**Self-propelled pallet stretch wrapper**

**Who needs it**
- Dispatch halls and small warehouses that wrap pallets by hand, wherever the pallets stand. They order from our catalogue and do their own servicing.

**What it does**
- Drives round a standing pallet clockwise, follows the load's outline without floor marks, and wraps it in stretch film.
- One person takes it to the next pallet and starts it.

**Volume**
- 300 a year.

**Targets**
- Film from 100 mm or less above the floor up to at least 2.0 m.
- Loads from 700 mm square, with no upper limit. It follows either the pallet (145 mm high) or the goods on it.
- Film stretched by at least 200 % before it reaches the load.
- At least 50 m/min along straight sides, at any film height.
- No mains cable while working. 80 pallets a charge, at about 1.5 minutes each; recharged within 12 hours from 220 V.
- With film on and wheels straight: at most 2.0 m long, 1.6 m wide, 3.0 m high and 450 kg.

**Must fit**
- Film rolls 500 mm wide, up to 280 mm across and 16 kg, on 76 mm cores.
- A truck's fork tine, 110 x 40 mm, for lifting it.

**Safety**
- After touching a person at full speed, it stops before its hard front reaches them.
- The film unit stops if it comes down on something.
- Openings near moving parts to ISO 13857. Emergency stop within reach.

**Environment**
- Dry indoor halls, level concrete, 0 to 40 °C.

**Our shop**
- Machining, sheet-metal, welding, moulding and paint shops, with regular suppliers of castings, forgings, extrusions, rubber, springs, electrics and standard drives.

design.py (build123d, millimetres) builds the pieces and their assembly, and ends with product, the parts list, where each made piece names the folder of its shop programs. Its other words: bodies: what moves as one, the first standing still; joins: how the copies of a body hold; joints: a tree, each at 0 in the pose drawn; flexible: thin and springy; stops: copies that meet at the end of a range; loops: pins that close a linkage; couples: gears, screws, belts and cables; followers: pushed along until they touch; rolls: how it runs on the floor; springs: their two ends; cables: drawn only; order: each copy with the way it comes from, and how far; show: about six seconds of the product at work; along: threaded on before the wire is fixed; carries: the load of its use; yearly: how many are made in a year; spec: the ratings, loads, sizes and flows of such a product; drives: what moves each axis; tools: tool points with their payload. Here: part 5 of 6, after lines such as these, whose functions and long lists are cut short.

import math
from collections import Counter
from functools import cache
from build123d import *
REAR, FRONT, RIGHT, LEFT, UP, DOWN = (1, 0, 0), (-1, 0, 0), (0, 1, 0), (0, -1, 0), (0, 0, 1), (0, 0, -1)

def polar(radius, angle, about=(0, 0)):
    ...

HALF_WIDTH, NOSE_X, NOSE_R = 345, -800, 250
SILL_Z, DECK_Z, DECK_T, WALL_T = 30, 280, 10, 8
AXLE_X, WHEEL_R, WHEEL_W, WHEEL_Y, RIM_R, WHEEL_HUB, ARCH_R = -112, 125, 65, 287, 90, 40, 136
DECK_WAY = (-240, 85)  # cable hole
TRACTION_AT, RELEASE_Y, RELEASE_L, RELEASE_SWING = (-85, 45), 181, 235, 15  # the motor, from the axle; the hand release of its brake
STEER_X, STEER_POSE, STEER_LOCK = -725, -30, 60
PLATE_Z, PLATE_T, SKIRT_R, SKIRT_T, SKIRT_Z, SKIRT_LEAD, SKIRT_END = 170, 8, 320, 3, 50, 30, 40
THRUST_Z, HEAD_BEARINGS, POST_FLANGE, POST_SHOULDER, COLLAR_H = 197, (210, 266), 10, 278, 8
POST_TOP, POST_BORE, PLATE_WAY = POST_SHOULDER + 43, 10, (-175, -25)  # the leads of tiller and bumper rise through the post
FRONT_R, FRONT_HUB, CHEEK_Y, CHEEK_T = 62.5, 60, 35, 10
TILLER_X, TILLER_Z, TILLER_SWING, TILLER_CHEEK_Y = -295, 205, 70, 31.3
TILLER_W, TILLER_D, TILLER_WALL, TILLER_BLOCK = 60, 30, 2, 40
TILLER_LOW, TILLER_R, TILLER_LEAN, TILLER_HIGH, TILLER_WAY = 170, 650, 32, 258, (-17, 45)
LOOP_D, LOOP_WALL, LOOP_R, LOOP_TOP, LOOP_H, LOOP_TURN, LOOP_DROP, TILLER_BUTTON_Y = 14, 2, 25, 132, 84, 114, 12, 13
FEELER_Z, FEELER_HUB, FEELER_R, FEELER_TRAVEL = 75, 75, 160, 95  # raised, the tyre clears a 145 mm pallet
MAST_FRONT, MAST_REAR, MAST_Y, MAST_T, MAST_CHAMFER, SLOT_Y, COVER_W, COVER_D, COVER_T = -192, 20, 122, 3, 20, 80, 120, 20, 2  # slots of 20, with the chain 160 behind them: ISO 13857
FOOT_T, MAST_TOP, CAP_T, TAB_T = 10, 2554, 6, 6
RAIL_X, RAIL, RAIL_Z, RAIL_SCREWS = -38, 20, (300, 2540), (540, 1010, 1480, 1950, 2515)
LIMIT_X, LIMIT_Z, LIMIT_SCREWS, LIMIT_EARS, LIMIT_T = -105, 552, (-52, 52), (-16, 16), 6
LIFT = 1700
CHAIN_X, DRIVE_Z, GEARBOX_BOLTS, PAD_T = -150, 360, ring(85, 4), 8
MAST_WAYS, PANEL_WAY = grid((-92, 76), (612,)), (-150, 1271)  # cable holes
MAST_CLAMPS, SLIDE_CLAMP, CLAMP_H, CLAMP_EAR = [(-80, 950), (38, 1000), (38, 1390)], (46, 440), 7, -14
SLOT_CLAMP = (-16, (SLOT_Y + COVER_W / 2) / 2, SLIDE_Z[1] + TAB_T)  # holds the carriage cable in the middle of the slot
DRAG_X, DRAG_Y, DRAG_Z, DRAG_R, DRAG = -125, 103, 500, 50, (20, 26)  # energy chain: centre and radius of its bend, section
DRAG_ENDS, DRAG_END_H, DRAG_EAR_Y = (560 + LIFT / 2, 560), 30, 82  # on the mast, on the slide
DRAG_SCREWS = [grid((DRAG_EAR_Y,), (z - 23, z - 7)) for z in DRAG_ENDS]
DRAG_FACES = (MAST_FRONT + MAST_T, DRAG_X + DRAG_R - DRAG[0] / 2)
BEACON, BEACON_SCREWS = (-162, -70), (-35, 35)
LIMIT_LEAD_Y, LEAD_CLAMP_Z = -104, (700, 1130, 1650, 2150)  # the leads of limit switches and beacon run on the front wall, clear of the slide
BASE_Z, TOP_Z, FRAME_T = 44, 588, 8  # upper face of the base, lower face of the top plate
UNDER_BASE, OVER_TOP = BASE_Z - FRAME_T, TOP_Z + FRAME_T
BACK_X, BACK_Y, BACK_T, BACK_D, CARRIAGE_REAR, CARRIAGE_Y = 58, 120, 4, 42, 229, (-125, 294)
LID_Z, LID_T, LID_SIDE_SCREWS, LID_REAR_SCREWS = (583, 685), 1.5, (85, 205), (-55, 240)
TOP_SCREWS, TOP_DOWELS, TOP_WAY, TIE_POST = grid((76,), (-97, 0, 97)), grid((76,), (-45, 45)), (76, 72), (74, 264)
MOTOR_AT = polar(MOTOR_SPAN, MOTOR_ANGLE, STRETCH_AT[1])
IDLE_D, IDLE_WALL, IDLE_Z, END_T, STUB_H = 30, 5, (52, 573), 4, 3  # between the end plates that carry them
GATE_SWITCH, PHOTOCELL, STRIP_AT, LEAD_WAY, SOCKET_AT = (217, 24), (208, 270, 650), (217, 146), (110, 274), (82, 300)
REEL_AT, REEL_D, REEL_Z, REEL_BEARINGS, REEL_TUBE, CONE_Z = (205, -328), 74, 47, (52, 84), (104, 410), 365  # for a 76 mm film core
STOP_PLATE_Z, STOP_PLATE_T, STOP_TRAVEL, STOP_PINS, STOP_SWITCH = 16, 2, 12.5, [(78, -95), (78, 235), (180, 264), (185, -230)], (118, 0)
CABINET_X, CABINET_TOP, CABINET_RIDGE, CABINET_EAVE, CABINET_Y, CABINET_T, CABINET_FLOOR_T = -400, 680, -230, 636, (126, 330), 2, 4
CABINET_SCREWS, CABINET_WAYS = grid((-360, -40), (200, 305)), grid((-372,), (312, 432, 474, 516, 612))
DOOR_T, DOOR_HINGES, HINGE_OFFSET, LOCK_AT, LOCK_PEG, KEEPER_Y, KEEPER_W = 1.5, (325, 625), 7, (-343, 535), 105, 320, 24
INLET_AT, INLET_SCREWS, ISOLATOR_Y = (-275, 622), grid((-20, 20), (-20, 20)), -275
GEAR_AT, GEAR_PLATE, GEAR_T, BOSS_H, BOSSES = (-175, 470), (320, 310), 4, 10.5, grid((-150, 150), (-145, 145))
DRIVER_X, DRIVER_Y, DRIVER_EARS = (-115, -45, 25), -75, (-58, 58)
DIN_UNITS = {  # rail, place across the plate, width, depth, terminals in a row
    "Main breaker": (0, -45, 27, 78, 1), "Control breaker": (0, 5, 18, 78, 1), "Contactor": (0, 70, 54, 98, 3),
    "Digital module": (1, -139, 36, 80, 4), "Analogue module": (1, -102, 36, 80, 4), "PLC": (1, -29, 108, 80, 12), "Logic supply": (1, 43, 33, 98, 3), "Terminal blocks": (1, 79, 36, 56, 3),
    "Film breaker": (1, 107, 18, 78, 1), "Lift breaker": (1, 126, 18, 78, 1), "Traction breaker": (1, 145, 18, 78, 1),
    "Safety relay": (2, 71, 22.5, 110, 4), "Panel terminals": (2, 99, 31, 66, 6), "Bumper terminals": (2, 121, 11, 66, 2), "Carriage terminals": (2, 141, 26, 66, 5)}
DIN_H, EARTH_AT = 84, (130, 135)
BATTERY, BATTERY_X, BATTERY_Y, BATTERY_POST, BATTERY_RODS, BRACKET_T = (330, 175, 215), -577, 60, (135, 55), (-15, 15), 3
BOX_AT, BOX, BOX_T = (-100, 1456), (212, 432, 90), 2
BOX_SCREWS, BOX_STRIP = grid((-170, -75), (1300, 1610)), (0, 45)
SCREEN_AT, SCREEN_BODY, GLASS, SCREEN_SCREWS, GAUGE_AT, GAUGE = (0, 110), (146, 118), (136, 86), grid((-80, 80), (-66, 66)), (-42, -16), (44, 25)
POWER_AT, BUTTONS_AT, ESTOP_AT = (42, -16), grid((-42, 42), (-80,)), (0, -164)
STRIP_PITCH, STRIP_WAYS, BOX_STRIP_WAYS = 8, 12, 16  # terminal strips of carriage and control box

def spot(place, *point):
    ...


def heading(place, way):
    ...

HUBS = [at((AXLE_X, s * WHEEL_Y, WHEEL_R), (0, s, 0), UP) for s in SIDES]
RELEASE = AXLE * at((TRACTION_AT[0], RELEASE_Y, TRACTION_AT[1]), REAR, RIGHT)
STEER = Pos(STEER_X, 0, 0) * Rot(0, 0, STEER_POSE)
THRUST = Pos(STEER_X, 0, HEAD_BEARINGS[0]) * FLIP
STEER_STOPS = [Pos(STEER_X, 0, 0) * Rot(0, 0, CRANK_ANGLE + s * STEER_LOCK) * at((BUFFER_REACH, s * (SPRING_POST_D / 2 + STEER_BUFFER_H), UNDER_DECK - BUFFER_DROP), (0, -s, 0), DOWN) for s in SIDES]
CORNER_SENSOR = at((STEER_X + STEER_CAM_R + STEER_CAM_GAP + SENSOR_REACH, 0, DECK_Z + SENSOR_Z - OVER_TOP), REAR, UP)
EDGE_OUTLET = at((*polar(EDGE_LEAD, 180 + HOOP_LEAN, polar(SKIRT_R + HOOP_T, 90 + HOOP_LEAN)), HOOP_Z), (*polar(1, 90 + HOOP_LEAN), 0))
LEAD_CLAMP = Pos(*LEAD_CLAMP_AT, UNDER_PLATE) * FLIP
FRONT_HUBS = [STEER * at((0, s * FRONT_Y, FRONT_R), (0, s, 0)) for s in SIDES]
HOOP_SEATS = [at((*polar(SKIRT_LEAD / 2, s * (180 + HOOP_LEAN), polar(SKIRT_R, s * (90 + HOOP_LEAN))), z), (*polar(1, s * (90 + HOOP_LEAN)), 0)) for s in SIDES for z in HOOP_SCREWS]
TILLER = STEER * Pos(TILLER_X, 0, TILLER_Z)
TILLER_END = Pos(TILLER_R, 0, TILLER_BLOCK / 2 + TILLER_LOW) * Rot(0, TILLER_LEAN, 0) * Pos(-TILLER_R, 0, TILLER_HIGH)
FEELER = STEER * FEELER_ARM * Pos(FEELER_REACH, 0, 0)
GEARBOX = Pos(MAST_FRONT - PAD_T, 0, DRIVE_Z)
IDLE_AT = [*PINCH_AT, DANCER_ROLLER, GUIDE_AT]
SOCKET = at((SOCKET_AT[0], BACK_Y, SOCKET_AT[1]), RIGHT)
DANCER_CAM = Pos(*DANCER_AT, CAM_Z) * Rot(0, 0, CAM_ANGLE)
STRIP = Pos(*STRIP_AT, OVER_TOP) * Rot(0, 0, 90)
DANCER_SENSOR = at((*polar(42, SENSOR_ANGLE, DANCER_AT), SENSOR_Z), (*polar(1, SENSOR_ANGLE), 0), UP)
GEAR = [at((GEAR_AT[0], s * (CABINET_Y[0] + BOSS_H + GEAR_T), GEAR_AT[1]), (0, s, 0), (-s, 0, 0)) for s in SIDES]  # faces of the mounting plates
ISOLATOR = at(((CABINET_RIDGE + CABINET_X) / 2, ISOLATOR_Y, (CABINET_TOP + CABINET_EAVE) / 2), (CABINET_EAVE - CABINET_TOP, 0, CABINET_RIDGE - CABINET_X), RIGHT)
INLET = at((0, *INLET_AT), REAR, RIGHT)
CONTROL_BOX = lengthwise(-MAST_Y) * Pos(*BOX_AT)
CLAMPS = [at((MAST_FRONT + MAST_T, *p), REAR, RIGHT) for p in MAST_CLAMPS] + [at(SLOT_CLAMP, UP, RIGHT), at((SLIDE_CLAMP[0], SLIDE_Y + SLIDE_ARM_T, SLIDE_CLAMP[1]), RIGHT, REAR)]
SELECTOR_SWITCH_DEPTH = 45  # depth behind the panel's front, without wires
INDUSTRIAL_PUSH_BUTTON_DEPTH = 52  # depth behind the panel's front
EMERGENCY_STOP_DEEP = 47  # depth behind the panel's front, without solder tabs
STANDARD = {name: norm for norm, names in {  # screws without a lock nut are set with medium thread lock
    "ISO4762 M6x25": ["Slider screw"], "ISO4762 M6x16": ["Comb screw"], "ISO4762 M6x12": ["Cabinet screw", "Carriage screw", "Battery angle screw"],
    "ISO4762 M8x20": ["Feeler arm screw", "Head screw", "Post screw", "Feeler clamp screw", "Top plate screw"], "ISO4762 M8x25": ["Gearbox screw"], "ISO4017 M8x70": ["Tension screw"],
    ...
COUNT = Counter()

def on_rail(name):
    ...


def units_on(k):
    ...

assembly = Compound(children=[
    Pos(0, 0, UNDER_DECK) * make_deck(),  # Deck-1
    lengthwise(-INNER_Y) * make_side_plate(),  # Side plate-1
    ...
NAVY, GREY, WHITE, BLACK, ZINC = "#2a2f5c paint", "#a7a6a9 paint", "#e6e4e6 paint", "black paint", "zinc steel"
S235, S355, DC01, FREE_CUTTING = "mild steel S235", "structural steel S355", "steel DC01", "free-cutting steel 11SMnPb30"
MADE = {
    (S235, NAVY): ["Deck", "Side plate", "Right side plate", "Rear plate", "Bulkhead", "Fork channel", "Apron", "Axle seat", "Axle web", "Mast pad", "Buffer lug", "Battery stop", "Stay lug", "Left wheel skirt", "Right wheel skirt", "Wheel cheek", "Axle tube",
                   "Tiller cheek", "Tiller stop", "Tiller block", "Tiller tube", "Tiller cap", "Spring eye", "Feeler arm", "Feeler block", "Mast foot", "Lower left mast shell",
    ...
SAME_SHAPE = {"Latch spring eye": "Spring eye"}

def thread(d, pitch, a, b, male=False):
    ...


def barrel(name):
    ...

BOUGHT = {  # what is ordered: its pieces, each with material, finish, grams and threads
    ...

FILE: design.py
    "flanged plain bush 16 x 18 x 17, flange 24, plastic": [("Tiller bush", "PA6", "dark grey plastic", 2)],
    "flanged plain bush 12 x 14 x 9, flange 20, plastic": [("Dancer bush", "PA6", "dark grey plastic", 1)],
    "shoulder screw 8 x 4, M6, DIN 923": [(name, "steel", ZINC, 6.5, thread(6, 1, 0, -9, True)) for name in ("Gate pivot screw", "Stay screw")],
    "felt ring 50 x 70 x 4": [("Reel brake felt", "felt", "grey felt", 2.5)],

    "felt sealing ring 50 x 62 x 5, greased": [("Steering seal", "felt", "grey felt", 2)],
    "energy chain 20 x 26, bend radius 50, 1130 long, with end brackets": [
        (f"Energy chain {end} end", "PA6", "black plastic", 20, *[thread(4, 0.7, (face, *p), (face + 12, *p)) for p in points]) for end, face, points in zip(("fixed", "moving"), DRAG_FACES, DRAG_SCREWS)],
    "rubber buffer stop 30 x 20, stud M8 x 10": [("Rubber stop", "rubber", "black rubber", 30, thread(8, 1.25, 0, -10, True))],
    "solid polyurethane buffer stop 40 x 30, 90 Shore A, stud M8 x 10": [("Steering buffer", "TPU", "black rubber", 65, thread(8, 1.25, 0, -10, True))],
    **{f"rubber grommet for a {hole} mm hole, {panel} mm panel": [(name, "rubber", "black rubber", grams)] for name, hole, panel, grams in (
        ("Deck grommet", 25, DECK_T, 5), ("Mast grommet", 30, MAST_T, 4), ("Grommet", 30, CABINET_T, 4), ("Head bar grommet", 14, 2 * FRAME_T, 3), ("Top plate grommet", 20, FRAME_T, 3),
        ("Steering grommet", 14, PLATE_T, 2), ("Tiller grommet", 12, TILLER_WALL, 1))},
    **{f"weld-on bullet hinge 12 x 60, 30 kg a pair, {side.lower()} door": [(f"{side} hinge pin", S235, NAVY, 50), (f"{side} hinge barrel", S235, NAVY, 30)] for side in ("Left", "Right")},
    "torque hinge 60 x 60, left, 5 N m, for M6": [
        ("Hood hinge fixed leaf", "zinc die-cast", BLACK, 101.4), ("Hood hinge moving leaf", "zinc die-cast", BLACK, 83), ("Hood hinge pin", "stainless steel 303", "stainless steel", 23.4)],
    "swing-handle cabinet lock 140 x 28, quarter turn, cam 45": [
        ("Door lock body", "zinc", BLACK, 110, *[thread(22, 1.5, (x, 0, 0), (x, 0, -12), True) for x in (0, LOCK_PEG)]), ("Door lock button", "zinc", "chrome", 20),
        ("Door lock nut", "steel", ZINC, 8, thread(22, 1.5, 0, 4)), ("Door lock handle", "zinc", BLACK, 80), ("Door lock cam", "steel", ZINC, 35)],
    "lever handle with rose 58, square spindle 8": [
        ("Gate handle rose", "zinc", "chrome", 110, thread(22, 1.5, 0, -9.9, True)), ("Gate handle nut", "steel", ZINC, 8, thread(22, 1.5, 0, 4)), ("Gate handle", "zinc", "chrome", 190, thread(5, 0.8, -14.8, -2))],
    "nylon cable clamp for 10 mm, screw M3": [("Cable clamp", "PA6", "black plastic", 1.2)], "nylon cable clamp for 4 mm, screw M3": [("Lead clamp", "PA6", "black plastic", 1.8)],
    "bare ring terminal for M4, 1.5 mm2": [("Earth ring terminal", "copper", "tin", 1.5)],
    "snap-in recessed grip 90 x 40": [("Hood grip", "ABS", "black plastic", 14)],
    "sealed lead-acid battery 12 V 110 Ah, 330 x 175 x 215": [("Battery", "PP", "dark grey plastic", 33000)],
    "clamp-on battery terminal with fuses 80 A and 20 A, insulated": [("Battery fuse", "PA6", "red plastic", 110)],
    "battery charger 220 V AC to 24 V DC 15 A, high-frequency": [("Charger", "aluminium", "aluminium", 1900)],
    "reversing DC motor controller 24 V 60 A peak, with current limit, enable input and brake output": [("Motor controller", "aluminium", BLACK, 350)],
    "DIN rail 35 x 7.5, 316 long": [("DIN rail", "steel", ZINC, 110)], "DIN rail 35 x 7.5, 102 long": [("Short DIN rail", "steel", ZINC, 36)],
    **{f"DC circuit breaker {amps} A, 1 pole, rail clip": [(f"{name} breaker", "PA6", "white plastic", 120)] for name, amps in (("Film", 16), ("Lift", 20), ("Traction", 32))},
    **{f"three-tier terminal blocks 2.5 mm2 20 A, {3 * DIN_UNITS[name][4]} ways{fused}, rail clip": [(name, "PA6", "grey plastic", 20 * DIN_UNITS[name][4])]
       for name, fused in (("Panel terminals", ", one with a 1 A fuse"), ("Bumper terminals", ""), ("Carriage terminals", ""))},
    "safety relay 24 V 2 W for stop buttons and four-wire edges, two channels, monitored reset, 3 NO and 1 NC force-guided, rail clip": [("Safety relay", "PC", "yellow plastic", 190)],
    "DC circuit breaker 63 A, 2 poles, rail clip": [("Main breaker", "PA6", "white plastic", 240)], "DC circuit breaker 25 A, 1 pole, rail clip": [("Control breaker", "PA6", "white plastic", 120)],
    "DC contactor 80 A with mirror contact, coil 24 V 5 W with varistor, rail clip": [("Contactor", "PA6", "grey plastic", 600)], "terminal blocks 16 mm2 76 A, 3 ways bridged, rail clip": [("Terminal blocks", "PA6", "grey plastic", 100)],
    "regulated DC-DC converter 24 V 60 W with fuse, common minus, rail clip": [("Logic supply", "PC", "grey plastic", 230)], "PLC 24 V 8 W, 14 inputs, 10 outputs, rail clip": [("PLC", "PC", "dark grey plastic", 400)],
    "PLC analogue module 24 V, 2 inputs, 3 outputs, rail clip": [("Analogue module", "PC", "dark grey plastic", 140)], "PLC digital module 24 V, 8 inputs, rail clip": [("Digital module", "PC", "dark grey plastic", 140)],
    "terminal strip 12 ways 20 A": [("Terminal strip", "PA6", "grey plastic", 55)], "terminal strip 16 ways 20 A": [("Box terminal strip", "PA6", "grey plastic", 72)],
    "battery isolator switch 24 V 100 A, red key": [
        ("Isolator", "PA6", "black plastic", 130, thread(22, 1.5, 0, 14, True)), ("Isolator nut", "PA6", "yellow plastic", 4, thread(22, 1.5, 0, 4)), ("Isolator key", "PA6", "#a8401c plastic", 20)],
    "flanged mains inlet 220 V 10 A with flap and fuse, IP54": [("Mains inlet", "PA6", "#2c3a6a plastic", 60)],
    "circular connector 16 pins, panel socket M20 with keyed plug": [
        ("Carriage socket", "zinc", "nickel", 30, thread(20, 1, 0, -14, True), thread(16, 1, 10, 2)), ("Carriage socket nut", "brass", "nickel", 6, thread(20, 1, 0, 4)),
        ("Carriage plug", "zinc", "nickel", 55, thread(16, 1, 10, 2, True))],
    "analogue inductive sensor M12, 24 V, 0 to 10 V over 10 mm": barrel("Corner sensor"),
    "safety contact edge 30 x 6, 1650 long, 24 V, four wires, trips at 15 N, self-adhesive": [("Bumper edge", "rubber", "black rubber", 330)],
    "coded magnetic safety switch M12 with its magnet, 24 V 0.2 A, two reed contacts, 8 mm": [*barrel("Gate switch"), ("Gate switch magnet", "steel", "nickel", 3, thread(4, 0.7, 0, -END_T, True))],
    "analogue inductive sensor M12, 24 V, 0 to 10 V over 8 mm": barrel("Dancer sensor"),
    "plunger safety switch M12, 24 V 3 A, 2 NC, opens at 1.5 of 14 mm": [*barrel("Stop plate switch"), ("Stop plate switch plunger", "steel", "steel", 9)],
    "diffuse photocell M18, 24 V, 1 m": [("Photocell", "PBT", "black plastic", 45, thread(18, 1, -18, 0, True))],
    "inductive proximity limit switch 18 x 18, 24 V, 5 mm": [("Limit switch", "PBT", "orange plastic", 45)],
    "touch screen panel 24 V 6 W, 174 x 146": [
        ("Touch screen", "ABS", "#8d8f95 plastic", 520, *[thread(4, 0.7, (*p, 0), (*p, 7)) for p in SCREEN_SCREWS]), ("Touch screen glass", "glass", "#e3e6f6 plastic", 30)],
    "snap-in battery gauge 24 V, 50 x 31": [("Battery gauge", "ABS", "dark grey plastic", 35), ("Battery gauge glass", "PC", "#b9c4d2 plastic", 1)],
    "panel selector switch 22 mm, 2 positions, maintained, 1 NO": [
        ("Power switch head", "pa6", "chrome", 12, thread(22, 1.5, -2, -16, True)), ("Power switch nut", "pa6", "grey plastic", 2.5, thread(22, 1.5, -2, -7)),
        ("Power switch handle", "pa6", "red plastic", 7), ("Power switch contacts", "pa6", "grey plastic", 20)],
    "industrial push button 22 mm, momentary, raised, 1 NO": [
        ("Push button barrel", "pa66", "chrome", 12, thread(22, 1.5, -1, -14, True)), ("Push button nut", "pa66", "grey plastic", 3, thread(22, 1.5, -2, -7)),
        ("Push button head", "pc", "#1d7a5c plastic", 2.5), ("Push button contacts", "pa66", "grey plastic", 19)],
    "emergency stop button 22 mm, 40 mm head, twist release, 2 NC": [
        ("Emergency stop body", "pa6", "chrome", 14, thread(22, 1.5, -13, -0.5, True)), ("Emergency stop nut", "pa6", "grey plastic", 4, thread(22, 1.5, -8, -2)),
        ("Emergency stop head", "pa6", "red plastic", 14), ("Emergency stop contacts", "pa6", "grey plastic", 28)],
    "snap-in push button 16 mm, 24 V, 1 NO": [("Tiller button", "PA6", "black plastic", 8)],
    "LED beacon with sounder 24 V 3 W, on an angle foot": [("Beacon base", "ABS", "#d5d6d8 plastic", 110), ("Beacon lens", "PC", "red plastic", 35), ("Beacon sounder", "ABS", "white plastic", 25)],
}
BALL_BEARINGS = {"Steering": 6005, "Stretch": 6002, "Tensioner": 608, "Idle": 608, "Reel": 6005}


def named(text):
    """Copies from a list with commas: 'Slider' is all of them, 'Slider-2' one, 'Slider-1:3' the first three."""
    found = []
    for word in text.split(", "):
        name, _, numbers = word.partition("-")
        first, _, last = numbers.partition(":")
        found += [word] if word[0] == "@" else [f"{name}-{k}" for k in range(int(first or 1), int(last or first or COUNT[name] or 1) + 1)]
    return found


def nth(k, text, each=1):
    """The k-th set of copies of each of these pieces."""
    return ", ".join(f"{name}-{each * (k - 1) + 1}:{each * k}" for name in text.split(", "))


def joined(how, first, others):
    return [[a, b, how] for a in named(first) for b in named(others)]


def paired(how, first, second):
    return [[a, b, how] for a, b in zip(named(first), named(second))]


def hinge(name, on, place, axis, **more):
    return {"name": name, "type": "hinge", "on": on, "moves": name, "at": place, "axis": axis, **more}


def slide(name, on, place, travel, axis=UP, **more):
    return {**hinge(name, on, place, axis, range=[0, travel], **more), "type": "slide"}


def door_swing(x, y, radius=0):
    """A door opens until its face meets what stands at x, y on the carriage."""
    dx, dy = x - HINGE_OFFSET, CABINET_Y[1] - abs(y)
    return 180 + math.degrees(math.atan2(dy, dx) - math.asin((HALF_WIDTH - CABINET_Y[1] + radius) / math.hypot(dx, dy)))


DOOR_SWINGS = {"left": door_swing(*REEL_AT, REEL_D / 2), "right": door_swing(CARRIAGE_REAR, CARRIAGE_Y[1] + LID_T + 1)}


def stop(joint, value, pair):
    return {"joint": joint, "at": value, "between": named(pair)}


def put(text, way=UP, travel=60):
    return {"put": named(text), "from": way, "travel": travel}


def in_turn(text, way=UP, travel=60):
    """One step for each name of the list."""
    return [put(word, way, travel) for word in text.split(", ")]


def guided(text, *path):
    return {"put": named(text), "path": path}


def hooked(text):
    return {"put": named(text), "in_place": "threaded"}


def group(name, first, *steps):
    return {"group": name, "steps": [{"put": named(first)}, *steps]}


def side_steps(text, travel=60, each=1, frame=Pos()):
    """The left copies go on from the left, the right ones from the right."""
    return [step for k, way in ((1, LEFT), (2, RIGHT)) for step in in_turn(nth(k, text, each), heading(frame, way), travel)]


def bearing(kind, k):
    return f"{kind} bearing outer ring-{k}, {kind} bearing inner ring-{k}"


def idle_roller_steps(k):
    low, high = 2 * k - 1, 2 * k
    stubs = ("Guide foot stub", "Guide head stub") if k == len(IDLE_AT) else (f"Roller stub-{low}", f"Roller stub-{high}")
    return group(f"idle roller {k}", f"Idle roller tube-{k}", *[put(text, way) for end, stub, way in zip((low, high), stubs, (DOWN, UP)) for text in (bearing("Idle", end), stub)])


def cabinet_steps(k, side, out, back, gear, fittings=()):
    return [
        group(f"{side} gear", f"Mounting plate-{k}", *in_turn(f"DIN rail-{k}, {gear}", out, 110)),
        group(f"{side} cabinet", f"Cabinet wall-{k}", put(nth(k, "Plate boss", 4), out), *in_turn(f"{side.title()} cabinet shell, Cabinet floor-{k}, Latch keeper-{k}", out, 220),
              put(f"{side.title()} hinge pin", REAR), put(nth(k, "Grommet", len(CABINET_WAYS)), out), put(f"@{side} gear", out, 250), put(nth(k, "Mounting plate screw", 4), out), *fittings),
        put(f"@{side} cabinet", out, 250), put(nth(k, "Cabinet screw", 4), UP, 25),
        group(f"{side} door", f"{side.title()} door", put(f"{side.title()} hinge barrel", REAR), put(nth(k, "Door lock body, Door lock button, Door lock handle"), out),
              put(nth(k, "Door lock nut", 2), back), put(f"Door lock cam-{k}", back))]


IDLE_BODIES = ["entry roller", "middle roller", "exit roller", "dancer roller", "guide roller"]
STEER_RIGHT, STEER_LEFT, STEER_FRONT, STEER_REAR = (heading(STEER, way) for way in (RIGHT, LEFT, FRONT, REAR))
ORDER = [
    {"put": ["Deck-1"]},
    *in_turn("Fork channel, Bulkhead, Axle web, Axle seat, Rear plate, Apron, Spring post-1, Mast pad, Buffer lug", DOWN, 260), put("Side plate", LEFT), put("Right side plate", RIGHT), *in_turn("Sensor tab-1, Battery stop, Stay lug"),
    *in_turn("Kick strip, Kick strip screw", REAR), put("Deck grommet"), put("Corner sensor", REAR), *[put(f"Steering buffer-{k}", heading(p, UP), 20) for k, p in enumerate(STEER_STOPS, 1)],
    put("Transaxle, Half shaft, Brake release cam", DOWN, 220), put("Axle screw", DOWN), put("Brake release lever", REAR, 200), put("Wheel key", UP, 10),
    put(nth(1, "Rear wheel centre, Rear tyre"), LEFT, 90), put(nth(2, "Rear wheel centre, Rear tyre"), RIGHT, 90), *side_steps("Rear wheel washer, Rear wheel nut, Hub cap"),

    group("steering head", "Steering head", put(bearing("Steering", 2), DOWN, 90), put("Head sleeve, Post sleeve", DOWN, 90), put(bearing("Steering", 1), DOWN)),
    put("@steering head", DOWN, 120), put("Head screw"),
    group("steering unit", "Steering plate", *in_turn("Wheel cheek, Axle tube, Left wheel skirt, Right wheel skirt", DOWN), *in_turn("Spring post-2, Spring eye-1, Tiller cheek"), put("Tiller stop", STEER_LEFT, 100),
          *in_turn("Steering grommet, Steering post, Post screw"), *in_turn("Steering seal, Thrust bearing shaft washer, Thrust bearing balls, Thrust bearing housing washer", UP, 130), *in_turn("Lead clamp-1, Lead clamp screw-1", DOWN),
          guided("Front axle", tuple(Vector(STEER_LEFT) * 180), (0, 0, -100)),
          *[guided(nth(k, "Front wheel bearings, Front wheel centre, Front tyre"), tuple(Vector(way) * 90), (0, 0, -140)) for k, way in ((1, STEER_LEFT), (2, STEER_RIGHT))],
          *side_steps("Front wheel washer, Front wheel nut", 35, frame=STEER)),
    put("@steering unit", DOWN, 320), *in_turn("Post collar, Steering cam, Post nut"), guided("Steering spring", (0, 0, -22), (-180, -120, 0), (-200, -300, 0)),

    group("slide", "Slide plate", put("Comb bridge", FRONT), *side_steps("Slide arm"), put("Sensing plate", LEFT), put("Energy chain tab", RIGHT), *in_turn("Clamp pad, Cable clamp-4, Cable clamp screw-4"),
          *in_turn("Cable clamp-5, Cable clamp screw-5", RIGHT), *side_steps("Slider shim, Slider", each=2), *side_steps("Slider washer, Slider screw", each=4),
          put("Energy chain moving end", RIGHT), put("Energy chain screw-3:4", FRONT, 20)),
    group("idler", "Idler yoke", put("Idler cheek-1", FRONT), put("Idler cheek-2", REAR), put("Tension screw", DOWN, 150), put("Idler sprocket, Idler inner ring", DOWN), put("Idler screw", FRONT, 80), put("Idler nut", REAR)),
    group("mast head", "Mast cap", *in_turn("Cap side tab, Cap rear tab, Buffer post, Rubber stop-2:3", DOWN), put("@idler", DOWN), put("Tension nut")),
    group("mast", "Mast foot", *in_turn("Foot tab, Lower left mast shell, Lower right mast shell, Upper left mast shell, Upper right mast shell", UP, 1200), put("Gearbox pad", FRONT),
          *in_turn("Guide rail, Rubber stop-1", UP, 2300), *side_steps("Rail screw", each=len(RAIL_SCREWS)), put("Mast grommet", FRONT),
          put("Cable clamp-1:3", UP, 1700), put("Cable clamp screw-1:3", REAR, 20), guided("Lead clamp-2:7", (40, 0, 0), (0, 80, 0), (220, 0, 0)), put("Lead clamp screw-2:7", REAR, 20),
          put("Energy chain fixed end", UP, 1200), put("Energy chain screw-1:2", FRONT),
          *[group(f"limit switch {k}", f"Limit strip-{k}", put(f"Limit switch-{k}", RIGHT), put(nth(k, "Limit switch screw", 2), RIGHT)) for k in (1, 2)],
          *[guided(f"@limit switch {k}", (0, 100, 0), (200, 0, 0)) for k in (1, 2)], put("Limit strip screw", LEFT),
          put("Lift gearmotor, Lift shaft", FRONT, 80), put("Gearbox screw", REAR, 40), put("Lift key", RIGHT, 10), put("Lift sprocket", REAR, 50), put("Sprocket set screw", RIGHT, 15),
          put("@slide", UP, 2500), put("@mast head", UP, 220), *side_steps("Mast cap screw", each=2), hooked("Lift chain"),
          guided("Chain comb", (0, -12, 0), (220, 0, 0)), guided("Chain keeper", (0, 3, 0), (220, 0, 0)), put("Comb screw", REAR),
          put("Beacon base, Beacon lens, Beacon sounder"), put("Beacon screw")),  # the two lock nuts on the cap set the chain's slack
    put("@mast", REAR, 320), put("Mast screw", UP, 40),

    *cabinet_steps(1, "left", LEFT, RIGHT, f"DIN rail screw-1:2, {units_on(0)}, Charger, Driver screw-1:4, Earth ring terminal, Earth screw",
                   [put("Isolator", heading(ISOLATOR, DOWN), 30), *in_turn("Isolator nut, Isolator key", heading(ISOLATOR, UP)), *in_turn("Mains inlet, Inlet screw", REAR), guided("Inlet nut", (-40, 0, 0), (0, -120, 0))]),
    *cabinet_steps(2, "right", RIGHT, LEFT, f"Short DIN rail, DIN rail screw-3:6, {units_on(1)}, {units_on(2)}, Motor controller, Driver screw-5:10"),
    guided("@left door", (0, 0, 35), (0, -60, 0)), guided("@right door", (0, 0, 35), (0, 60, 0)),  # the doors are hung unlocked
    group("control box", "Control box", *in_turn("Terminal pad, Fascia strip, Grommet-11, Box terminal strip, Box strip screw", LEFT, 100)), *in_turn("@control box, Control box screw", LEFT, 100),
    guided("Control box nut", (0, 115, 0), (250, 0, 0)), group("lower cover", "Lower mast cover", put("Cover splice", FRONT), put("Mast cover screw-7:8", REAR)),
    *in_turn("@lower cover, Mast cover, Mast cover screw-1:6, Mast cover screw-9:10", REAR),
    group("fascia", "Fascia", put("Touch screen, Touch screen glass", LEFT), put("Screen screw", RIGHT), put("Battery gauge, Battery gauge glass", LEFT),
          put("Power switch head, Power switch handle", LEFT), put("Push button barrel, Push button head", LEFT), put("Emergency stop body, Emergency stop head", LEFT),
          *in_turn("Power switch nut, Push button nut, Emergency stop nut, Power switch contacts, Push button contacts, Emergency stop contacts", RIGHT)),
    *in_turn("@fascia, Fascia screw", LEFT),

    *[idle_roller_steps(k) for k in range(1, 6)],
    *[group(f"stretch roller {k}", f"Roller core-{k}", put(f"Lower journal-{k}", DOWN), put(f"Drive journal-{k}"), put(f"Roller sleeve-{k}", DOWN, 560),
            put(bearing("Stretch", k), DOWN), put(bearing("Stretch", k + 2), UP, 100), put(f"Roller key-{k}", REAR)) for k in (1, 2)],
    group("dancer", "Dancer shaft", put("Dancer arm-1", DOWN), put("Dancer arm-2"), put("Dancer spacer"), put("@idle roller 4", REAR), put("Stub screw-7", DOWN), put("Stub screw-8")),
    group("gate", "Film gate", *in_turn("Gate end plate, Latch spring eye", FRONT), put("Gate switch magnet"), put("Gate handle rose", REAR), put("Gate handle nut", FRONT), guided("Latch tongue", (0, 0, -30), (-100, 0, 0)), put("Gate handle", REAR), put("Tongue screw", FRONT),
          *in_turn("Latch spring, @idle roller 1, @idle roller 2, @idle roller 3", FRONT), put("Stub screw-1, Stub screw-3, Stub screw-5", DOWN), put("Stub screw-2, Stub screw-4, Stub screw-6")),
    group("top plate", "Top plate", *in_turn("Sensor tab-2, Photocell tab, Anchor post, Gate stop pin, Dancer bush-2"), put("Bearing housing-3:4", DOWN), put("Housing screw-7:12"), put("Film motor, Film motor shaft", DOWN), put("Film motor screw"),
          put("Film motor key", REAR, 10), put("Tensioner post"), put("Tensioner post screw", DOWN), put("Dancer sensor", heading(DANCER_SENSOR, UP), 20),
          *in_turn("Gate switch, Terminal strip, Carriage strip screw")),
    group("cam", "Dancer cam", put("Cam post")), group("stop plate", "Stop plate", put("Stop plate pin")),
    group("reel holder", "Reel stub", put(bearing("Reel", 1)), put("Reel spacer"), put(bearing("Reel", 2)), *in_turn("Reel circlip, Reel hub, Reel disc, Reel tube, Reel cone", UP, 100), put("Reel set screw", REAR, 30),
          *side_steps("Core leaf, Core leaf screw")),
    group("carriage", "Carriage base", *in_turn("Carriage back, Gate lug, Tie post"), put("Head bar", REAR), put("Carriage lug", FRONT), put("Hook bar", LEFT, 150),
          *in_turn("Dancer stop pin, Top plate dowel, Dancer bush-1, Dancer washer-1, Reel brake felt, Bearing housing-1:2"), put("Stop plate switch, Stop plate switch plunger"),
          put("Housing screw-1:6", DOWN), put("Carriage socket", RIGHT), put("Carriage socket nut", LEFT),
          *in_turn("@stretch roller 1, @stretch roller 2"), put("@gate", UP, 650), *side_steps("Gate pivot screw", 20, 2),
          *in_turn("@dancer, @idle roller 5, @top plate, Top plate screw, Guide stub screw-2", UP, 280), put("Guide stub screw-1", DOWN),
          *in_turn("Head bar grommet, Top plate grommet, Dancer washer-2, @cam"), put("Cam set screw", heading(DANCER_CAM, REAR), 25), put("Dancer spring"), put("Photocell", LEFT, 25),
          *in_turn("Large pulley-2, Small pulley, Large pulley-1", UP, 80), put("Pulley set screw", REAR, 10), hooked("Motor belt"), hooked("Stretch belt"),  # each belt goes on with its pulleys
          put(bearing("Tensioner", 1)), put(bearing("Tensioner", 2)), put("Tensioner screw"),
          put("Carriage cover", UP, 120), put("Carriage cover screw-1:2", LEFT), put("Carriage cover screw-3:4", REAR),
          put("@reel holder"), *in_turn("Reel stub screw, Stop plate spring, @stop plate", DOWN),
          *[guided(f"Stop plate {name}-{k}", (0, 0, 20), *moves) for name in ("washer", "circlip")
            for k, moves in enumerate([[(35, 0, 0), (0, -150, 0)], [(-100, 0, 0)], [(0, 100, 0)], [(100, 0, 0)]], 1)]),
    guided("@carriage", (0, 0, 20), (100, 0, 0)), *side_steps("Carriage screw", each=2), guided("Carriage plug", (0, 20, 0), (-40, 0, 0), (0, 250, 0)),

    *in_turn("Battery angle, Battery angle screw, Battery, Battery fuse, Battery rod, Battery bar, Battery nut-1:2", UP, 250), put("Battery nut-3:4", DOWN, 20),
    group("hood", "Hood skirt", put("Hood hinge strip", REAR), put("Hood rib", LEFT), put("Hood top"), *side_steps("Hood grip"),
          put("Hood hinge fixed leaf, Hood hinge moving leaf, Hood hinge pin", FRONT), put("Hood hinge screw-5:8", FRONT)),
    *in_turn("Hood stay, Stay screw-1", LEFT, 20), put("@hood", UP, 420), put("Hood hinge screw-1:4", FRONT, 20), put("Stay screw-2", LEFT, 20),
    group("feeler", "Feeler arm", put("Feeler block", heading(FEELER, REAR)), put("Feeler clamp bar", heading(FEELER, FRONT), 150),
          put("Feeler spindle", DOWN, 80), put("Feeler circlip-1", DOWN, 130), put("Feeler circlip-2"), put("Feeler clamp screw", heading(FEELER, REAR)),
          put("Feeler wheel bearings, Feeler rim, Feeler tyre", DOWN, 130), *in_turn("Feeler washer, Feeler nut", DOWN)),
    put("@feeler", heading(FEELER, REAR), 300), put("Feeler arm screw", UP, 45),
    group("bumper", "Bumper hoop", put("Bumper edge", STEER_FRONT)), put("@bumper", STEER_FRONT, 100),
    *[put(f"{name}-{k + 1}", heading(seat, way), 25) for k, seat in enumerate(STEER * p for p in HOOP_SEATS) for name, way in (("Hoop screw", UP), ("Hoop nut", DOWN))],
    group("tiller", "Tiller tube", put("Tiller block", DOWN), *in_turn("Spring eye-2, Tiller grommet", STEER_REAR), *side_steps("Tiller loop", frame=STEER),
          *in_turn("Tiller cap, Tiller button", heading(TILLER * TILLER_END, UP)), *side_steps("Tiller bush", frame=STEER)),
    guided("@tiller", tuple(Vector(STEER_FRONT) * 35), (0, 0, 150)), put("Tiller pin", STEER_LEFT, 100), put("Tiller circlip", STEER_RIGHT, 20), guided("Tiller spring", tuple(Vector(STEER_LEFT) * 15), (0, 0, 20), tuple(Vector(STEER_LEFT) * 150)),
]


def to(**coordinates):
    """The next corner of a cable: only these coordinates change."""
    return coordinates


def trace(*corners, on=Pos()):
    points = []
    for p in corners:
        points.append(tuple(p.get(axis, last) for axis, last in zip("xyz", points[-1])) if isinstance(p, dict) else p)
    return [spot(on, *p) for p in points]


def cable(d, colour, **runs):
    """Runs of corners, body by body; each corner is rounded to 3.5 diameters."""
    through = []
    for body, corners in runs.items():
        points = [Vector(p) for p in trace(*corners)]
        legs = [b - a for a, b in zip(points, points[1:])]
        cuts = [0, *(3.5 * d * math.tan(math.radians(a.get_angle(b)) / 2) for a, b in zip(legs, legs[1:])), 0]
        room = [1, *(min(1, (leg.length - 0.5) / (m + n or 1)) for leg, m, n in zip(legs, cuts, cuts[1:])), 1]
        cuts = [cut * min(a, b) for cut, a, b in zip(cuts, room, room[1:])]
        for start, leg, m, n in zip(points, legs, cuts, cuts[1:]):
            through += [[body, tuple(start + leg.normalized() * s), tuple(leg.normalized())] for s in (m, leg.length - n)]
    return {"d": d, "finish": f"{colour} plastic", "through": through}


def wire(d, colour, *corners):
    return cable(d, colour, frame=corners)


def terminal(name, k, level, back=0):
    """Where a wire leaves terminal k of a unit on the rail, and its first corner at that height."""
    (width, depth, poles), rise = DIN_UNITS[name][2:], level - on_rail(name).position.Z
    return trace(((k + 0.5) * width / poles - width / 2, math.copysign(DIN_H / 2, rise), depth - 30 - back), to(y=rise), on=on_rail(name))


def controller(k, x, level, out=20):
    rise = level - GEAR_AT[1] - DRIVER_Y
    return trace((x, math.copysign(50, rise), out), to(y=rise), on=GEAR[1] * Pos(DRIVER_X[k], DRIVER_Y))


def link(d, colour, a, b, level):
    """A wire between two units' terminals, each given as (name, k), that crosses at that height."""
    return wire(d, colour, *terminal(*a, level), *terminal(*b, level)[::-1])


def way(k, dx, dz, y):
    """A point in line with the k-th pair of cabinet grommets."""
    return CABINET_WAYS[k][0] + dx, y, CABINET_WAYS[k][1] + dz


def post(end, side, dx=0, dy=0, dz=0):
    return BATTERY_X + end * BATTERY_POST[0] + dx, side * (BATTERY_Y + BATTERY[1] / 2 - BATTERY_POST[1]) + dy, DECK_Z + BATTERY[2] + 18 + dz


def from_box_strip(x, *corners):
    return trace((BOX_STRIP[0] + x, BOX_STRIP[1] - 9, 14), *corners, on=CONTROL_BOX)


def to_switch(x, place, dx, reach, depth):
    return from_box_strip(x, to(y=place[1] + reach + 40), (place[0] + dx, place[1] + reach + 10, BOX[2] + BOX_T + 8 - depth), to(y=place[1] + reach))


def into_mast(x, dx, dz, depth):
    return from_box_strip(x, to(y=PANEL_WAY[1] - BOX_AT[1] + dz), to(x=PANEL_WAY[0] - BOX_AT[0] + dx), to(z=-depth))


def on_front_wall(y, start, end):
    """Over to the mast's front wall, and along it through the lead clamps."""
    return (MAST_FRONT + MAST_T + CLAMP_H, y, start), to(z=end)


DRAG_BEND = [(DRAG_X - DRAG_R, DRAG_Y, DRAG_Z + 10), *[(x, DRAG_Y, z) for x, z in (polar(DRAG_R / math.cos(math.pi / 8), 202.5 + 45 * k, (DRAG_X, DRAG_Z)) for k in range(4))]]


def onto_carriage_strip(k, z):
    """Down onto way k, from that height."""
    x, y, top = spot(STRIP, (k + 0.5 - STRIP_WAYS / 2) * STRIP_PITCH, 0, 22)
    return to(z=z), to(x=x, y=y), to(z=top)


FILM, HOIST, TRACTION = range(3)
TILLER_LEAD = [spot(TILLER_END, -4, -TILLER_BUTTON_Y, z) for z in (TILLER_WALL - 24, -60)] + [
    spot(Pos(TILLER_R, 0, TILLER_BLOCK / 2 + TILLER_LOW) * Rot(0, k * TILLER_LEAN / 3, 0), -TILLER_R - 4, TILLER_WAY[0], 0) for k in (3, 2, 1, 0)]
CABLES = [
    wire(8, "black", post(-1, -1, dy=9, dz=-8), to(y=-55), to(y=0, z=530), post(-1, 1, dy=-38, dz=-8), post(-1, 1, dy=-9, dz=-8)),  # series link
    wire(8, "red", post(1, -1, dx=15, dz=-8), way(3, 0, 0, -92), to(y=ISOLATOR_Y + 13), spot(ISOLATOR, 13, 0, -146), spot(ISOLATOR, 13, 0, -60)),  # battery plus
    wire(8, "red", spot(ISOLATOR, -13, -5, -55), *terminal("Main breaker", 0, 630, -100)[1:], *terminal("Main breaker", 0, 630)[::-1]),
    wire(8, "red", *terminal("Main breaker", 0, 470), *terminal("Contactor", 0, 470)[::-1]),
    wire(8, "red", *terminal("Contactor", 1, 469), to(y=-270), way(2, 5, -5, -270), to(y=275), to(x=-330, z=630), *terminal("Traction breaker", 0, 630)[::-1]),  # drive rail
    *[wire(5, "red", *terminal(a, 0, 612, back), *terminal(b, 0, 612, 24 - back)[::-1]) for a, b, back in (("Traction breaker", "Lift breaker", 26), ("Lift breaker", "Film breaker", 26))],
    wire(8, "black", post(1, 1, dx=9, dz=-8), way(3, 0, 0, 92), to(y=250), to(x=-266, z=640), *terminal("Terminal blocks", 2, 640)[::-1]),  # battery minus
    wire(4, "red", *terminal("Main breaker", 0, 610, 18), *terminal("Control breaker", 0, 610, 18)[::-1]),
    wire(4, "red", *terminal("Control breaker", 0, 481, 18), way(2, -5, 7, -170), to(y=208), *terminal("Logic supply", 2, 481)[::-1]),  # control rail
    link(4, "black", ("Logic supply", 2), ("Terminal blocks", 0), 622),
    wire(7, "grey", spot(INLET, 0, 0, -30), to(x=-58), to(z=395), to(y=-175), spot(GEAR[0], DRIVER_X[1] + 100, DRIVER_Y, 34.5)),  # mains
    wire(3, "green", spot(INLET, 10, 8, -30), to(x=-80), spot(GEAR[0] * Pos(*EARTH_AT), -35, 0, 2.2), spot(GEAR[0] * Pos(*EARTH_AT), -16, 0, 2.2)),  # earth
    wire(4, "red", spot(GEAR[0], -125, DRIVER_Y + 50, 16), to(z=607), way(4, -6, -5, -156), to(y=-105), post(1, -1, dz=94), post(1, -1, dz=17)),  # charging
    wire(4, "black", spot(GEAR[0], -115, DRIVER_Y + 50, 45), to(z=617), way(4, -6, 5, -185), to(y=-105), to(x=-415), post(1, 1, dz=104), post(1, 1)),
    wire(4, "yellow", spot(GEAR[0], 40, DRIVER_Y + 50, 20), to(z=478), *terminal("Contactor", 2, 478, 48)[::-1]),  # the charger's interlock
    *[wire(5, "red", *terminal(f"{name} breaker", 0, level), *controller(k, 20, level, 26)[::-1]) for k, name, level in ((FILM, "Film", 486), (HOIST, "Lift", 478), (TRACTION, "Traction", 470))],
    *[wire(5, "black", *terminal("Terminal blocks", k, level, 14), *controller(k, 8, level, 12)[::-1]) for k, level in ((FILM, 486), (HOIST, 478), (TRACTION, 470))],
    wire(3, "yellow", *terminal("Safety relay", 0, 460, 46), *controller(TRACTION, -4, 460, 34)[::-1]),  # enable, on from controller to controller
    *[wire(3, "yellow", *controller(a, -12, 458, 24), *controller(b, -4, 458, 34)[::-1]) for a, b in ((TRACTION, HOIST), (HOIST, FILM))],
    link(3, "yellow", ("Safety relay", 0), ("PLC", 7), 474),  # tells the PLC of a stop
    *[wire(3, "blue", *terminal("Analogue module", k + 1, 494), *controller(k, -22, level, 35)[::-1]) for k, level in ((FILM, 494), (HOIST, 462), (TRACTION, 494))],  # set speeds
    wire(4, "grey", *terminal("Logic supply", 0, 492), *terminal("PLC", 9, 492)[::-1]),
    wire(4, "grey", *terminal("PLC", 2, 612, 18), *terminal("Analogue module", 3, 612, 18)[::-1]),  # supply and bus of the modules
    wire(4, "grey", *terminal("PLC", 3, 622, 18), *terminal("Digital module", 3, 622, 18)[::-1]),
    link(4, "grey", ("Logic supply", 1), ("Safety relay", 1), 466),
    link(5, "yellow", ("Safety relay", 2), ("Panel terminals", 0), 456),  # stop loop out, and reset
    link(4, "yellow", ("Panel terminals", 1), ("Carriage terminals", 0), 452),  # on from the emergency stop
    wire(4, "yellow", *terminal("Carriage terminals", 1, 462, -16), *terminal("Bumper terminals", 1, 462, 12)[::-1]),  # on from gate and stop plate
    link(4, "yellow", ("Bumper terminals", 0), ("Safety relay", 3), 462),  # back from the bumper
    wire(4, "yellow", *terminal("Contactor", 2, 432), to(y=-240), way(1, 7, 0, -240), to(y=220), to(z=335), *terminal("Safety relay", 3, 335)[::-1]),  # contactor coil and mirror contact
    wire(10, "black", *controller(TRACTION, 15, 307), way(0, 5, -5, 160), to(y=DECK_WAY[1]), (*DECK_WAY, 330), to(z=WHEEL_R + 112)),  # traction motor and brake
    wire(8, "black", *controller(HOIST, 15, 316), to(y=220), way(0, -5, 4, 220), to(y=-50), to(x=-320), to(z=560), spot(GEARBOX, -88, -50, 200)),  # lift motor and brake
    wire(4, "grey", *terminal("PLC", 11, 607), way(4, -7, -5, 190), to(y=-45), spot(GEARBOX, -73, -50, 266)),  # lift encoder
    wire(6, "black", *controller(FILM, 15, 322), to(y=265), to(x=-326), to(z=470), *terminal("Carriage terminals", 4, 470)[::-1]),  # film motor
    link(3, "grey", ("Carriage terminals", 2), ("Analogue module", 1), 496),  # dancer sensor
    link(4, "grey", ("Carriage terminals", 3), ("PLC", 11), 492),
    link(7, "grey", ("Panel terminals", 4), ("PLC", 5), 482),
    wire(4, "red", *terminal("Logic supply", 2, 472, 18), *terminal("Panel terminals", 5, 472)[::-1]),  # the batteries' own voltage, for the gauge
    wire(4, "grey", spot(CORNER_SENSOR, 0, 0, 37), spot(CORNER_SENSOR, 0, 0, 57), to(z=432), way(1, -7, 0, 0), to(y=308), to(x=-55), *terminal("Analogue module", 0, 480)[::-1]),
    cable(4, "yellow", steering=trace(spot(EDGE_OUTLET, 0, 0, -10), spot(EDGE_OUTLET, 0, 0, -50), spot(LEAD_CLAMP, 0, -60, CLAMP_H), to(y=2.3), to(x=-60, z=145), to(x=0), to(z=POST_TOP + 5), on=STEER),
          frame=[(STEER_X, 6, 395), to(z=426), to(y=40), way(1, -5, -6, 40), to(y=200), to(z=335), *terminal("Bumper terminals", 0, 335, -16)[::-1]]),  # bumper edge
    cable(4, "grey", tiller=trace(*TILLER_LEAD, to(z=TILLER_WAY[1]), to(x=TILLER_D / 2 + 3), on=TILLER),
          steering=trace((*PLATE_WAY, PLATE_Z + 3), to(z=145), (0, -2.3, 145), to(z=POST_TOP + 5), on=STEER),
          frame=[(STEER_X, -6, 395), to(z=438), to(y=30), way(1, -5, 6, 30), to(y=315), to(x=-45), *terminal("Digital module", 1, 480)[::-1]]),  # tiller buttons
    cable(4, "grey", tiller=trace((4, -TILLER_BUTTON_Y, TILLER_WALL - 24), to(z=-40), to(y=TILLER_BUTTON_Y), to(z=TILLER_WALL - 24), on=TILLER * TILLER_END)),
    cable(10, "black", frame=[*terminal("Carriage terminals", 2, 316), to(y=300), to(x=-367, z=607), way(4, 5, -5, MAST_WAYS[1][0]), (CHAIN_X, *MAST_WAYS[1]), to(z=700),
                              to(x=DRAG_FACES[0] + CLAMP_H, z=780), to(y=MAST_CLAMPS[1][0], z=900), to(z=DRAG_ENDS[0] + 50), to(x=DRAG_X - DRAG_R, y=DRAG_Y), to(z=DRAG_ENDS[0] - 2 * DRAG_END_H)],
          lift=[*DRAG_BEND, to(z=DRAG_ENDS[1] + 15), (DRAG_FACES[1] + 3, 78, SLOT_CLAMP[2] + CLAMP_H), to(x=-30, y=SLOT_CLAMP[1]), to(x=SLIDE_CLAMP[0]), to(y=82, z=580),
                spot(CLAMPS[4], 0, -30, CLAMP_H), to(z=390), to(y=215), to(x=SOCKET_AT[0], z=SOCKET_AT[1]), spot(SOCKET, 0, 0, 45)]),  # carriage, through the energy chain
    cable(DRAG[0], "black", frame=[(DRAG_X - DRAG_R, DRAG_Y, DRAG_ENDS[0] - DRAG_END_H), to(z=DRAG_ENDS[0] - 2 * DRAG_END_H)],
          lift=[*DRAG_BEND, to(z=DRAG_ENDS[1] - DRAG_END_H)]),  # the energy chain's links, drawn round
    cable(8, "black", lift=[spot(SOCKET, 0, 0, -14), (*TOP_WAY, SOCKET_AT[1]), *onto_carriage_strip(3, 672)]),
    cable(6, "black", lift=[(MOTOR_AT[0], MOTOR_AT[1] + 20, TOP_Z - 190), to(z=370), to(x=LEAD_WAY[0], y=LEAD_WAY[1]), *onto_carriage_strip(8, 672)]),
    cable(4, "grey", lift=[(*STOP_SWITCH, BASE_Z + 37), to(z=110), (BACK_X + 8, 70, 130), to(z=SOCKET_AT[1] - 7), to(x=SOCKET_AT[0], y=BACK_Y - 14)]),
    cable(4, "yellow", lift=[(*GATE_SWITCH, OVER_TOP + 37), *onto_carriage_strip(0, 662)]),
    cable(4, "grey", lift=[spot(DANCER_SENSOR, 0, 0, 37), spot(DANCER_SENSOR, 0, 0, 53), *onto_carriage_strip(5, 650)]),
    cable(4, "grey", lift=[(PHOTOCELL[0], PHOTOCELL[1] - 32, PHOTOCELL[2]), to(y=220), *onto_carriage_strip(11, PHOTOCELL[2])[1:]]),
    wire(9, "grey", *terminal("Panel terminals", 3, 318), to(y=290), way(4, 0, 7, 290), to(y=MAST_WAYS[0][0]), (-155, *MAST_WAYS[0]), to(z=700),
         (MAST_FRONT + MAST_T + CLAMP_H, MAST_CLAMPS[0][0], 850), to(z=1100), to(x=PANEL_WAY[0] - 6, z=PANEL_WAY[1]),
         *trace((-56, -185, 34), (-56, -110, 20), to(y=BOX_STRIP[1] - 9), on=CONTROL_BOX)),  # control box
    wire(4, "grey", *into_mast(-10, 4, 7, MAST_Y + LIMIT_LEAD_Y), *on_front_wall(LIMIT_LEAD_Y, PANEL_WAY[1] + 70, LIMIT_Z + LIFT), to(x=LIMIT_X - 9)),
    wire(4, "grey", *into_mast(-5, 7, 0, 32), *on_front_wall(BEACON[1], PANEL_WAY[1] + 70, 2400), (*BEACON, 2480), to(z=MAST_TOP + CAP_T)),
    wire(4, "grey", *into_mast(0, 4, -7, MAST_Y + LIMIT_LEAD_Y), *on_front_wall(LIMIT_LEAD_Y, PANEL_WAY[1] - 70, LIMIT_Z), to(x=LIMIT_X - 9)),
    wire(5, "grey", *trace((0, BOX_STRIP[1] + 9, 14), to(y=SCREEN_AT[1]), to(z=BOX[2] + BOX_T - 32), on=CONTROL_BOX)),
    wire(4, "grey", *from_box_strip(-25, to(y=GAUGE_AT[1]), to(x=-50), to(z=BOX[2] + BOX_T - 30))),
    wire(4, "grey", *from_box_strip(20, to(y=POWER_AT[1] + 15), to(x=POWER_AT[0]), to(z=BOX[2] + BOX_T - SELECTOR_SWITCH_DEPTH + 2))),
    *[wire(4, "grey", *to_switch(x, place, -10, 19, INDUSTRIAL_PUSH_BUTTON_DEPTH)) for x, place in zip((-17, 13), BUTTONS_AT)],
    wire(4, "yellow", *to_switch(6, ESTOP_AT, 5, 13, EMERGENCY_STOP_DEEP)),
]

def travel(distance):
    """So far forward, with the idle wheels rolling on the floor and along the pallet."""
    return {"roll": distance, "feeler wheel": math.degrees(distance / FEELER_R), **{f"{side} front wheel": math.degrees(distance / FRONT_R) for side in ("left", "right")}}


product = {
    "name": "Self-propelled pallet stretch wrapper robot",
    "yearly": 300,
    "pieces": {
        **{name: {"folder": SAME_SHAPE.get(name, name).lower().replace(" ", "_"), "material": material, "finish": finish} for (material, finish), names in MADE.items() for name in names},
        **{name: {"bought": norm, "finish": ZINC} for name, norm in STANDARD.items()},
        **{f"{kind} bearing {ring_name} ring": {"bought": f"BEARING {number}"} for kind, number in BALL_BEARINGS.items() for ring_name in ("inner", "outer")},
        **{name: {"bought": unit, "material": material, "finish": finish, "grams": grams, "threads": threads, "flexible": name.lower().endswith(("belt", "circlip", "grommet"))}
           for unit, parts in BOUGHT.items() for name, material, finish, grams, *threads in parts},
    },
    "bodies": {
        "frame": ["Deck-1"],
        **{f"{side} wheel": named(nth(k, "Half shaft, Wheel key, Rear wheel centre, Rear tyre, Rear wheel washer, Rear wheel nut, Hub cap")) for k, side in ((1, "left"), (2, "right"))},
        "brake release": named("Brake release cam, Brake release lever"),
        "steering": named("Steering plate, Steering post, Post screw, Post sleeve, Post collar, Steering cam, Post nut, Steering grommet, Steering bearing inner ring, Thrust bearing shaft washer, Left wheel skirt, Right wheel skirt, Wheel cheek, Axle tube, Front axle, "
                          "Front wheel bearings, Front wheel washer, Front wheel nut, Spring post-2, Bumper hoop, Hoop screw, Hoop nut, Bumper edge, Lead clamp-1, Lead clamp screw-1, Steering seal, "
                          "Tiller cheek, Tiller stop, Tiller pin, Tiller circlip, Spring eye-1, Tiller spring, Feeler arm, Feeler clamp bar, Feeler arm screw, Feeler block, Feeler clamp screw"),
        **{f"{side} front wheel": named(nth(k, "Front wheel centre, Front tyre")) for k, side in ((1, "left"), (2, "right"))},
        "thrust cage": ["Thrust bearing balls-1"],
        "tiller": named("Tiller tube, Tiller block, Tiller bush, Tiller cap, Tiller loop, Tiller button, Tiller grommet, Spring eye-2"),
        "feeler height": named("Feeler spindle, Feeler circlip, Feeler wheel bearings, Feeler washer, Feeler nut"),
        "feeler wheel": named("Feeler rim, Feeler tyre"),
        "lift sprocket": named("Lift shaft, Lift key, Lift sprocket, Sprocket set screw"),
        "idler sprocket": ["Idler sprocket-1"],
        "lift": named("Slide plate, Slide arm, Sensing plate, Slider, Slider shim, Slider washer, Slider screw, Chain comb, Chain keeper, Comb bridge, Comb screw, Cable clamp-4:5, Cable clamp screw-4:5, "
                      "Clamp pad, Energy chain tab, Energy chain moving end, Energy chain screw-3:4, "
                      "Carriage base, Carriage back, Head bar, Carriage lug, Hook bar, Carriage screw, "
                      "Tie post, Gate lug, Gate pivot screw, Gate stop pin, Top plate, Top plate screw, Top plate dowel, Head bar grommet, Top plate grommet, Carriage cover, Carriage cover screw, Bearing housing, Housing screw, Stretch bearing outer ring, "
                      "Film motor, Film motor screw, Motor belt, Stretch belt, Tensioner post, Tensioner post screw, Tensioner screw, Tensioner bearing inner ring, Guide foot stub, Guide head stub, Guide stub screw, "
                      "Idle bearing inner ring-9:10, Gate switch, Dancer bush, Dancer stop pin, Anchor post, Dancer spring, Sensor tab-2, Dancer sensor, Photocell tab, Photocell, "
                      "Terminal strip, Carriage strip screw, Carriage socket, Carriage socket nut, Carriage plug, Reel stub, Reel stub screw, Reel bearing inner ring, Reel spacer, Reel circlip, "
                      "Reel brake felt, Stop plate washer, Stop plate spring, Stop plate switch"),
        "slow roller": named(nth(1, "Roller core, Roller sleeve, Lower journal, Drive journal, Roller key, Large pulley, Pulley set screw, Stretch bearing inner ring") + ", Stretch bearing inner ring-3"),
        "fast roller": named(nth(2, "Roller core, Roller sleeve, Lower journal, Drive journal, Roller key, Large pulley, Pulley set screw, Stretch bearing inner ring")
                             + ", Stretch bearing inner ring-4, Small pulley-1, Pulley set screw-3"),
        "film motor": named("Film motor shaft, Film motor key, Small pulley-2, Pulley set screw-4"),
        "tensioner": named("Tensioner bearing outer ring"),
        "gate": named("Film gate, Gate end plate, Gate handle rose, Gate handle nut, Gate switch magnet, Latch spring eye, Latch spring, " + nth(1, "Roller stub, Stub screw, Idle bearing inner ring", 6)),
        "gate latch": named("Gate handle, Latch tongue, Tongue screw"),
        "dancer": named("Dancer shaft, Dancer arm, Dancer spacer, Dancer washer, Dancer cam, Cam set screw, Cam post, " + nth(4, "Roller stub, Stub screw, Idle bearing inner ring", 2)),
        **{name: named(f"Idle roller tube-{k}, " + nth(k, "Idle bearing outer ring", 2)) for k, name in enumerate(IDLE_BODIES, 1)},
        "reel": named("Reel hub, Reel disc, Reel tube, Reel cone, Reel set screw, Reel bearing outer ring, Core leaf, Core leaf screw"),
        "stop plate": named("Stop plate, Stop plate pin, Stop plate circlip"), "switch plunger": ["Stop plate switch plunger-1"], "emergency stop": ["Emergency stop head-1"], "power switch": ["Power switch handle-1"],
        "start button": ["Push button head-1"], "reset button": ["Push button head-2"], "isolator": ["Isolator key-1"],
        "hood": named("Hood skirt, Hood top, Hood hinge strip, Hood rib, Hood grip, Hood hinge moving leaf, Hood hinge screw-5:8, Stay screw-2"), "hood stay": ["Hood stay-1"],
        **{f"{side} door": named(f"{side.title()} door, {side.title()} hinge barrel, {nth(k, 'Door lock body, Door lock button')}, {nth(k, 'Door lock nut', 2)}") for k, side in ((1, "left"), (2, "right"))},
        **{f"{side} lock": named(nth(k, "Door lock handle, Door lock cam")) for k, side in ((1, "left"), (2, "right"))},
    },
    "joins": [  # welds are MIG seams
        *joined("weld", "Deck", "Side plate, Right side plate, Rear plate, Bulkhead, Fork channel, Apron, Axle web, Spring post-1, Mast pad, Buffer lug, Sensor tab-1, Battery stop, Stay lug"), *joined("weld", "Rear plate, Bulkhead", "Side plate, Right side plate, Axle seat"),
        *paired("weld", "Axle seat", "Axle web"),
        *joined("weld", "Steering plate", "Left wheel skirt, Right wheel skirt, Wheel cheek, Tiller cheek, Spring post-2, Spring eye-1"), *joined("weld", "Tiller cheek", "Tiller stop"), *joined("weld", "Wheel cheek", "Axle tube"),
        *joined("weld", "Tiller tube", "Tiller block, Tiller cap, Tiller loop, Spring eye-2"), *joined("weld", "Feeler arm", "Feeler block"),
        *joined("weld", "Mast foot, Gearbox pad", "Lower left mast shell, Lower right mast shell"), *joined("weld", "Mast foot", "Foot tab"),
        *joined("weld", "Lower left mast shell, Upper right mast shell", "Lower right mast shell, Upper left mast shell"), *joined("weld", "Mast cap", "Cap side tab, Cap rear tab, Buffer post"),
        *joined("weld", "Idler yoke", "Idler cheek"), *joined("weld", "Slide plate", "Slide arm, Comb bridge"), *joined("weld", "Slide arm-1", "Sensing plate"),
        *joined("weld", "Slide arm-2", "Energy chain tab, Clamp pad"), *joined("weld", "Dancer cam", "Cam post"), *joined("weld", "Stop plate", "Stop plate pin"),
        *joined("weld", "Carriage base", "Carriage back, Tie post, Gate lug"), *joined("weld", "Carriage back", "Head bar, Carriage lug"), *joined("weld", "Hook bar", "Carriage lug"),
        *joined("weld", "Top plate", "Sensor tab-2, Photocell tab, Anchor post"), *joined("weld", "Film gate", "Gate end plate, Latch spring eye"), *joined("weld", "Dancer shaft", "Dancer arm"),
        *paired("press", "Roller core, Roller core", "Lower journal, Drive journal"), *paired("glue", "Roller core", "Roller sleeve"), *joined("glue", "Bumper hoop", "Bumper edge"),
        *paired("glue", "Touch screen, Battery gauge, Beacon base, Beacon lens", "Touch screen glass, Battery gauge glass, Beacon lens, Beacon sounder"),  # these come joined by their makers
        *[join for k, side in ((1, "Left"), (2, "Right")) for join in (
            *joined("weld", f"{side} cabinet shell", f"{nth(k, 'Cabinet wall, Cabinet floor, Latch keeper')}, {side} hinge pin"),
            *joined("weld", f"Cabinet wall-{k}", nth(k, "Plate boss", 4)), *joined("weld", f"{side} door", f"{side} hinge barrel"))],
        *joined("weld", "Hood skirt", "Hood top, Hood hinge strip, Hood rib"), *joined("weld", "Control box", "Fascia strip, Terminal pad"),
        *joined("press", "Steering head", "Steering bearing outer ring"), *joined("press", "Steering post", "Thrust bearing shaft washer"),
        *joined("press", "Tiller block", "Tiller bush"), *paired("press", "Carriage base, Top plate", "Dancer bush"),
        *joined("press", "Carriage base", "Dancer stop pin"), *joined("press", "Head bar", "Top plate dowel"), *joined("press", "Top plate", "Gate stop pin"),
        *paired("press", "Lower journal, Drive journal", "Stretch bearing inner ring"),
        *[join for k in range(1, 6) for join in joined("press", f"Idle roller tube-{k}", nth(k, "Idle bearing outer ring", 2))],
        *joined("glue", "Reel hub", "Reel bearing outer ring"),  # retaining compound, so that nothing is pressed through the balls
        *joined("press", "Reel hub", "Reel disc"), *joined("glue", "Carriage base", "Reel brake felt"), *joined("clamp", "Battery-1", "Battery fuse"),
        *joined("snap", "Hood skirt", "Hood grip"), *joined("snap", "Fascia", "Battery gauge"), *joined("snap", "Tiller cap", "Tiller button"),
        *joined("press", "Power switch head", "Power switch contacts"),  # the carrier clips on the barrel
        *[join for k, rail in enumerate(named("DIN rail, Short DIN rail")) for join in joined("snap", rail, units_on(k))],
    ],
    "joints": [
        *[hinge(f"{side} wheel", "frame", spot(place, 0, 0, 0), LEFT) for side, place in zip(("left", "right"), HUBS)],
        hinge("brake release", "frame", spot(RELEASE, 0, 0, 0), LEFT, range=[0, RELEASE_SWING], holds_by=["Transaxle-1", "Brake release cam-1"]),  # lifted, the robot is pushed by hand
        hinge("steering", "frame", (STEER_X, 0, THRUST_Z), UP, range=[-STEER_LOCK - STEER_POSE, STEER_LOCK - STEER_POSE], holds_by="load"),  # the pallet, or a hand on the tiller, holds it against its spring
        *[hinge(f"{side} front wheel", "steering", spot(place, 0, 0, FRONT_HUB / 2), STEER_LEFT) for side, place in zip(("left", "right"), FRONT_HUBS)],
        hinge("thrust cage", "frame", spot(THRUST, 0, 0, 0), UP),  # it follows the steering by half
        hinge("tiller", "steering", spot(TILLER, 0, 0, 0), STEER_LEFT, range=[0, TILLER_SWING]),
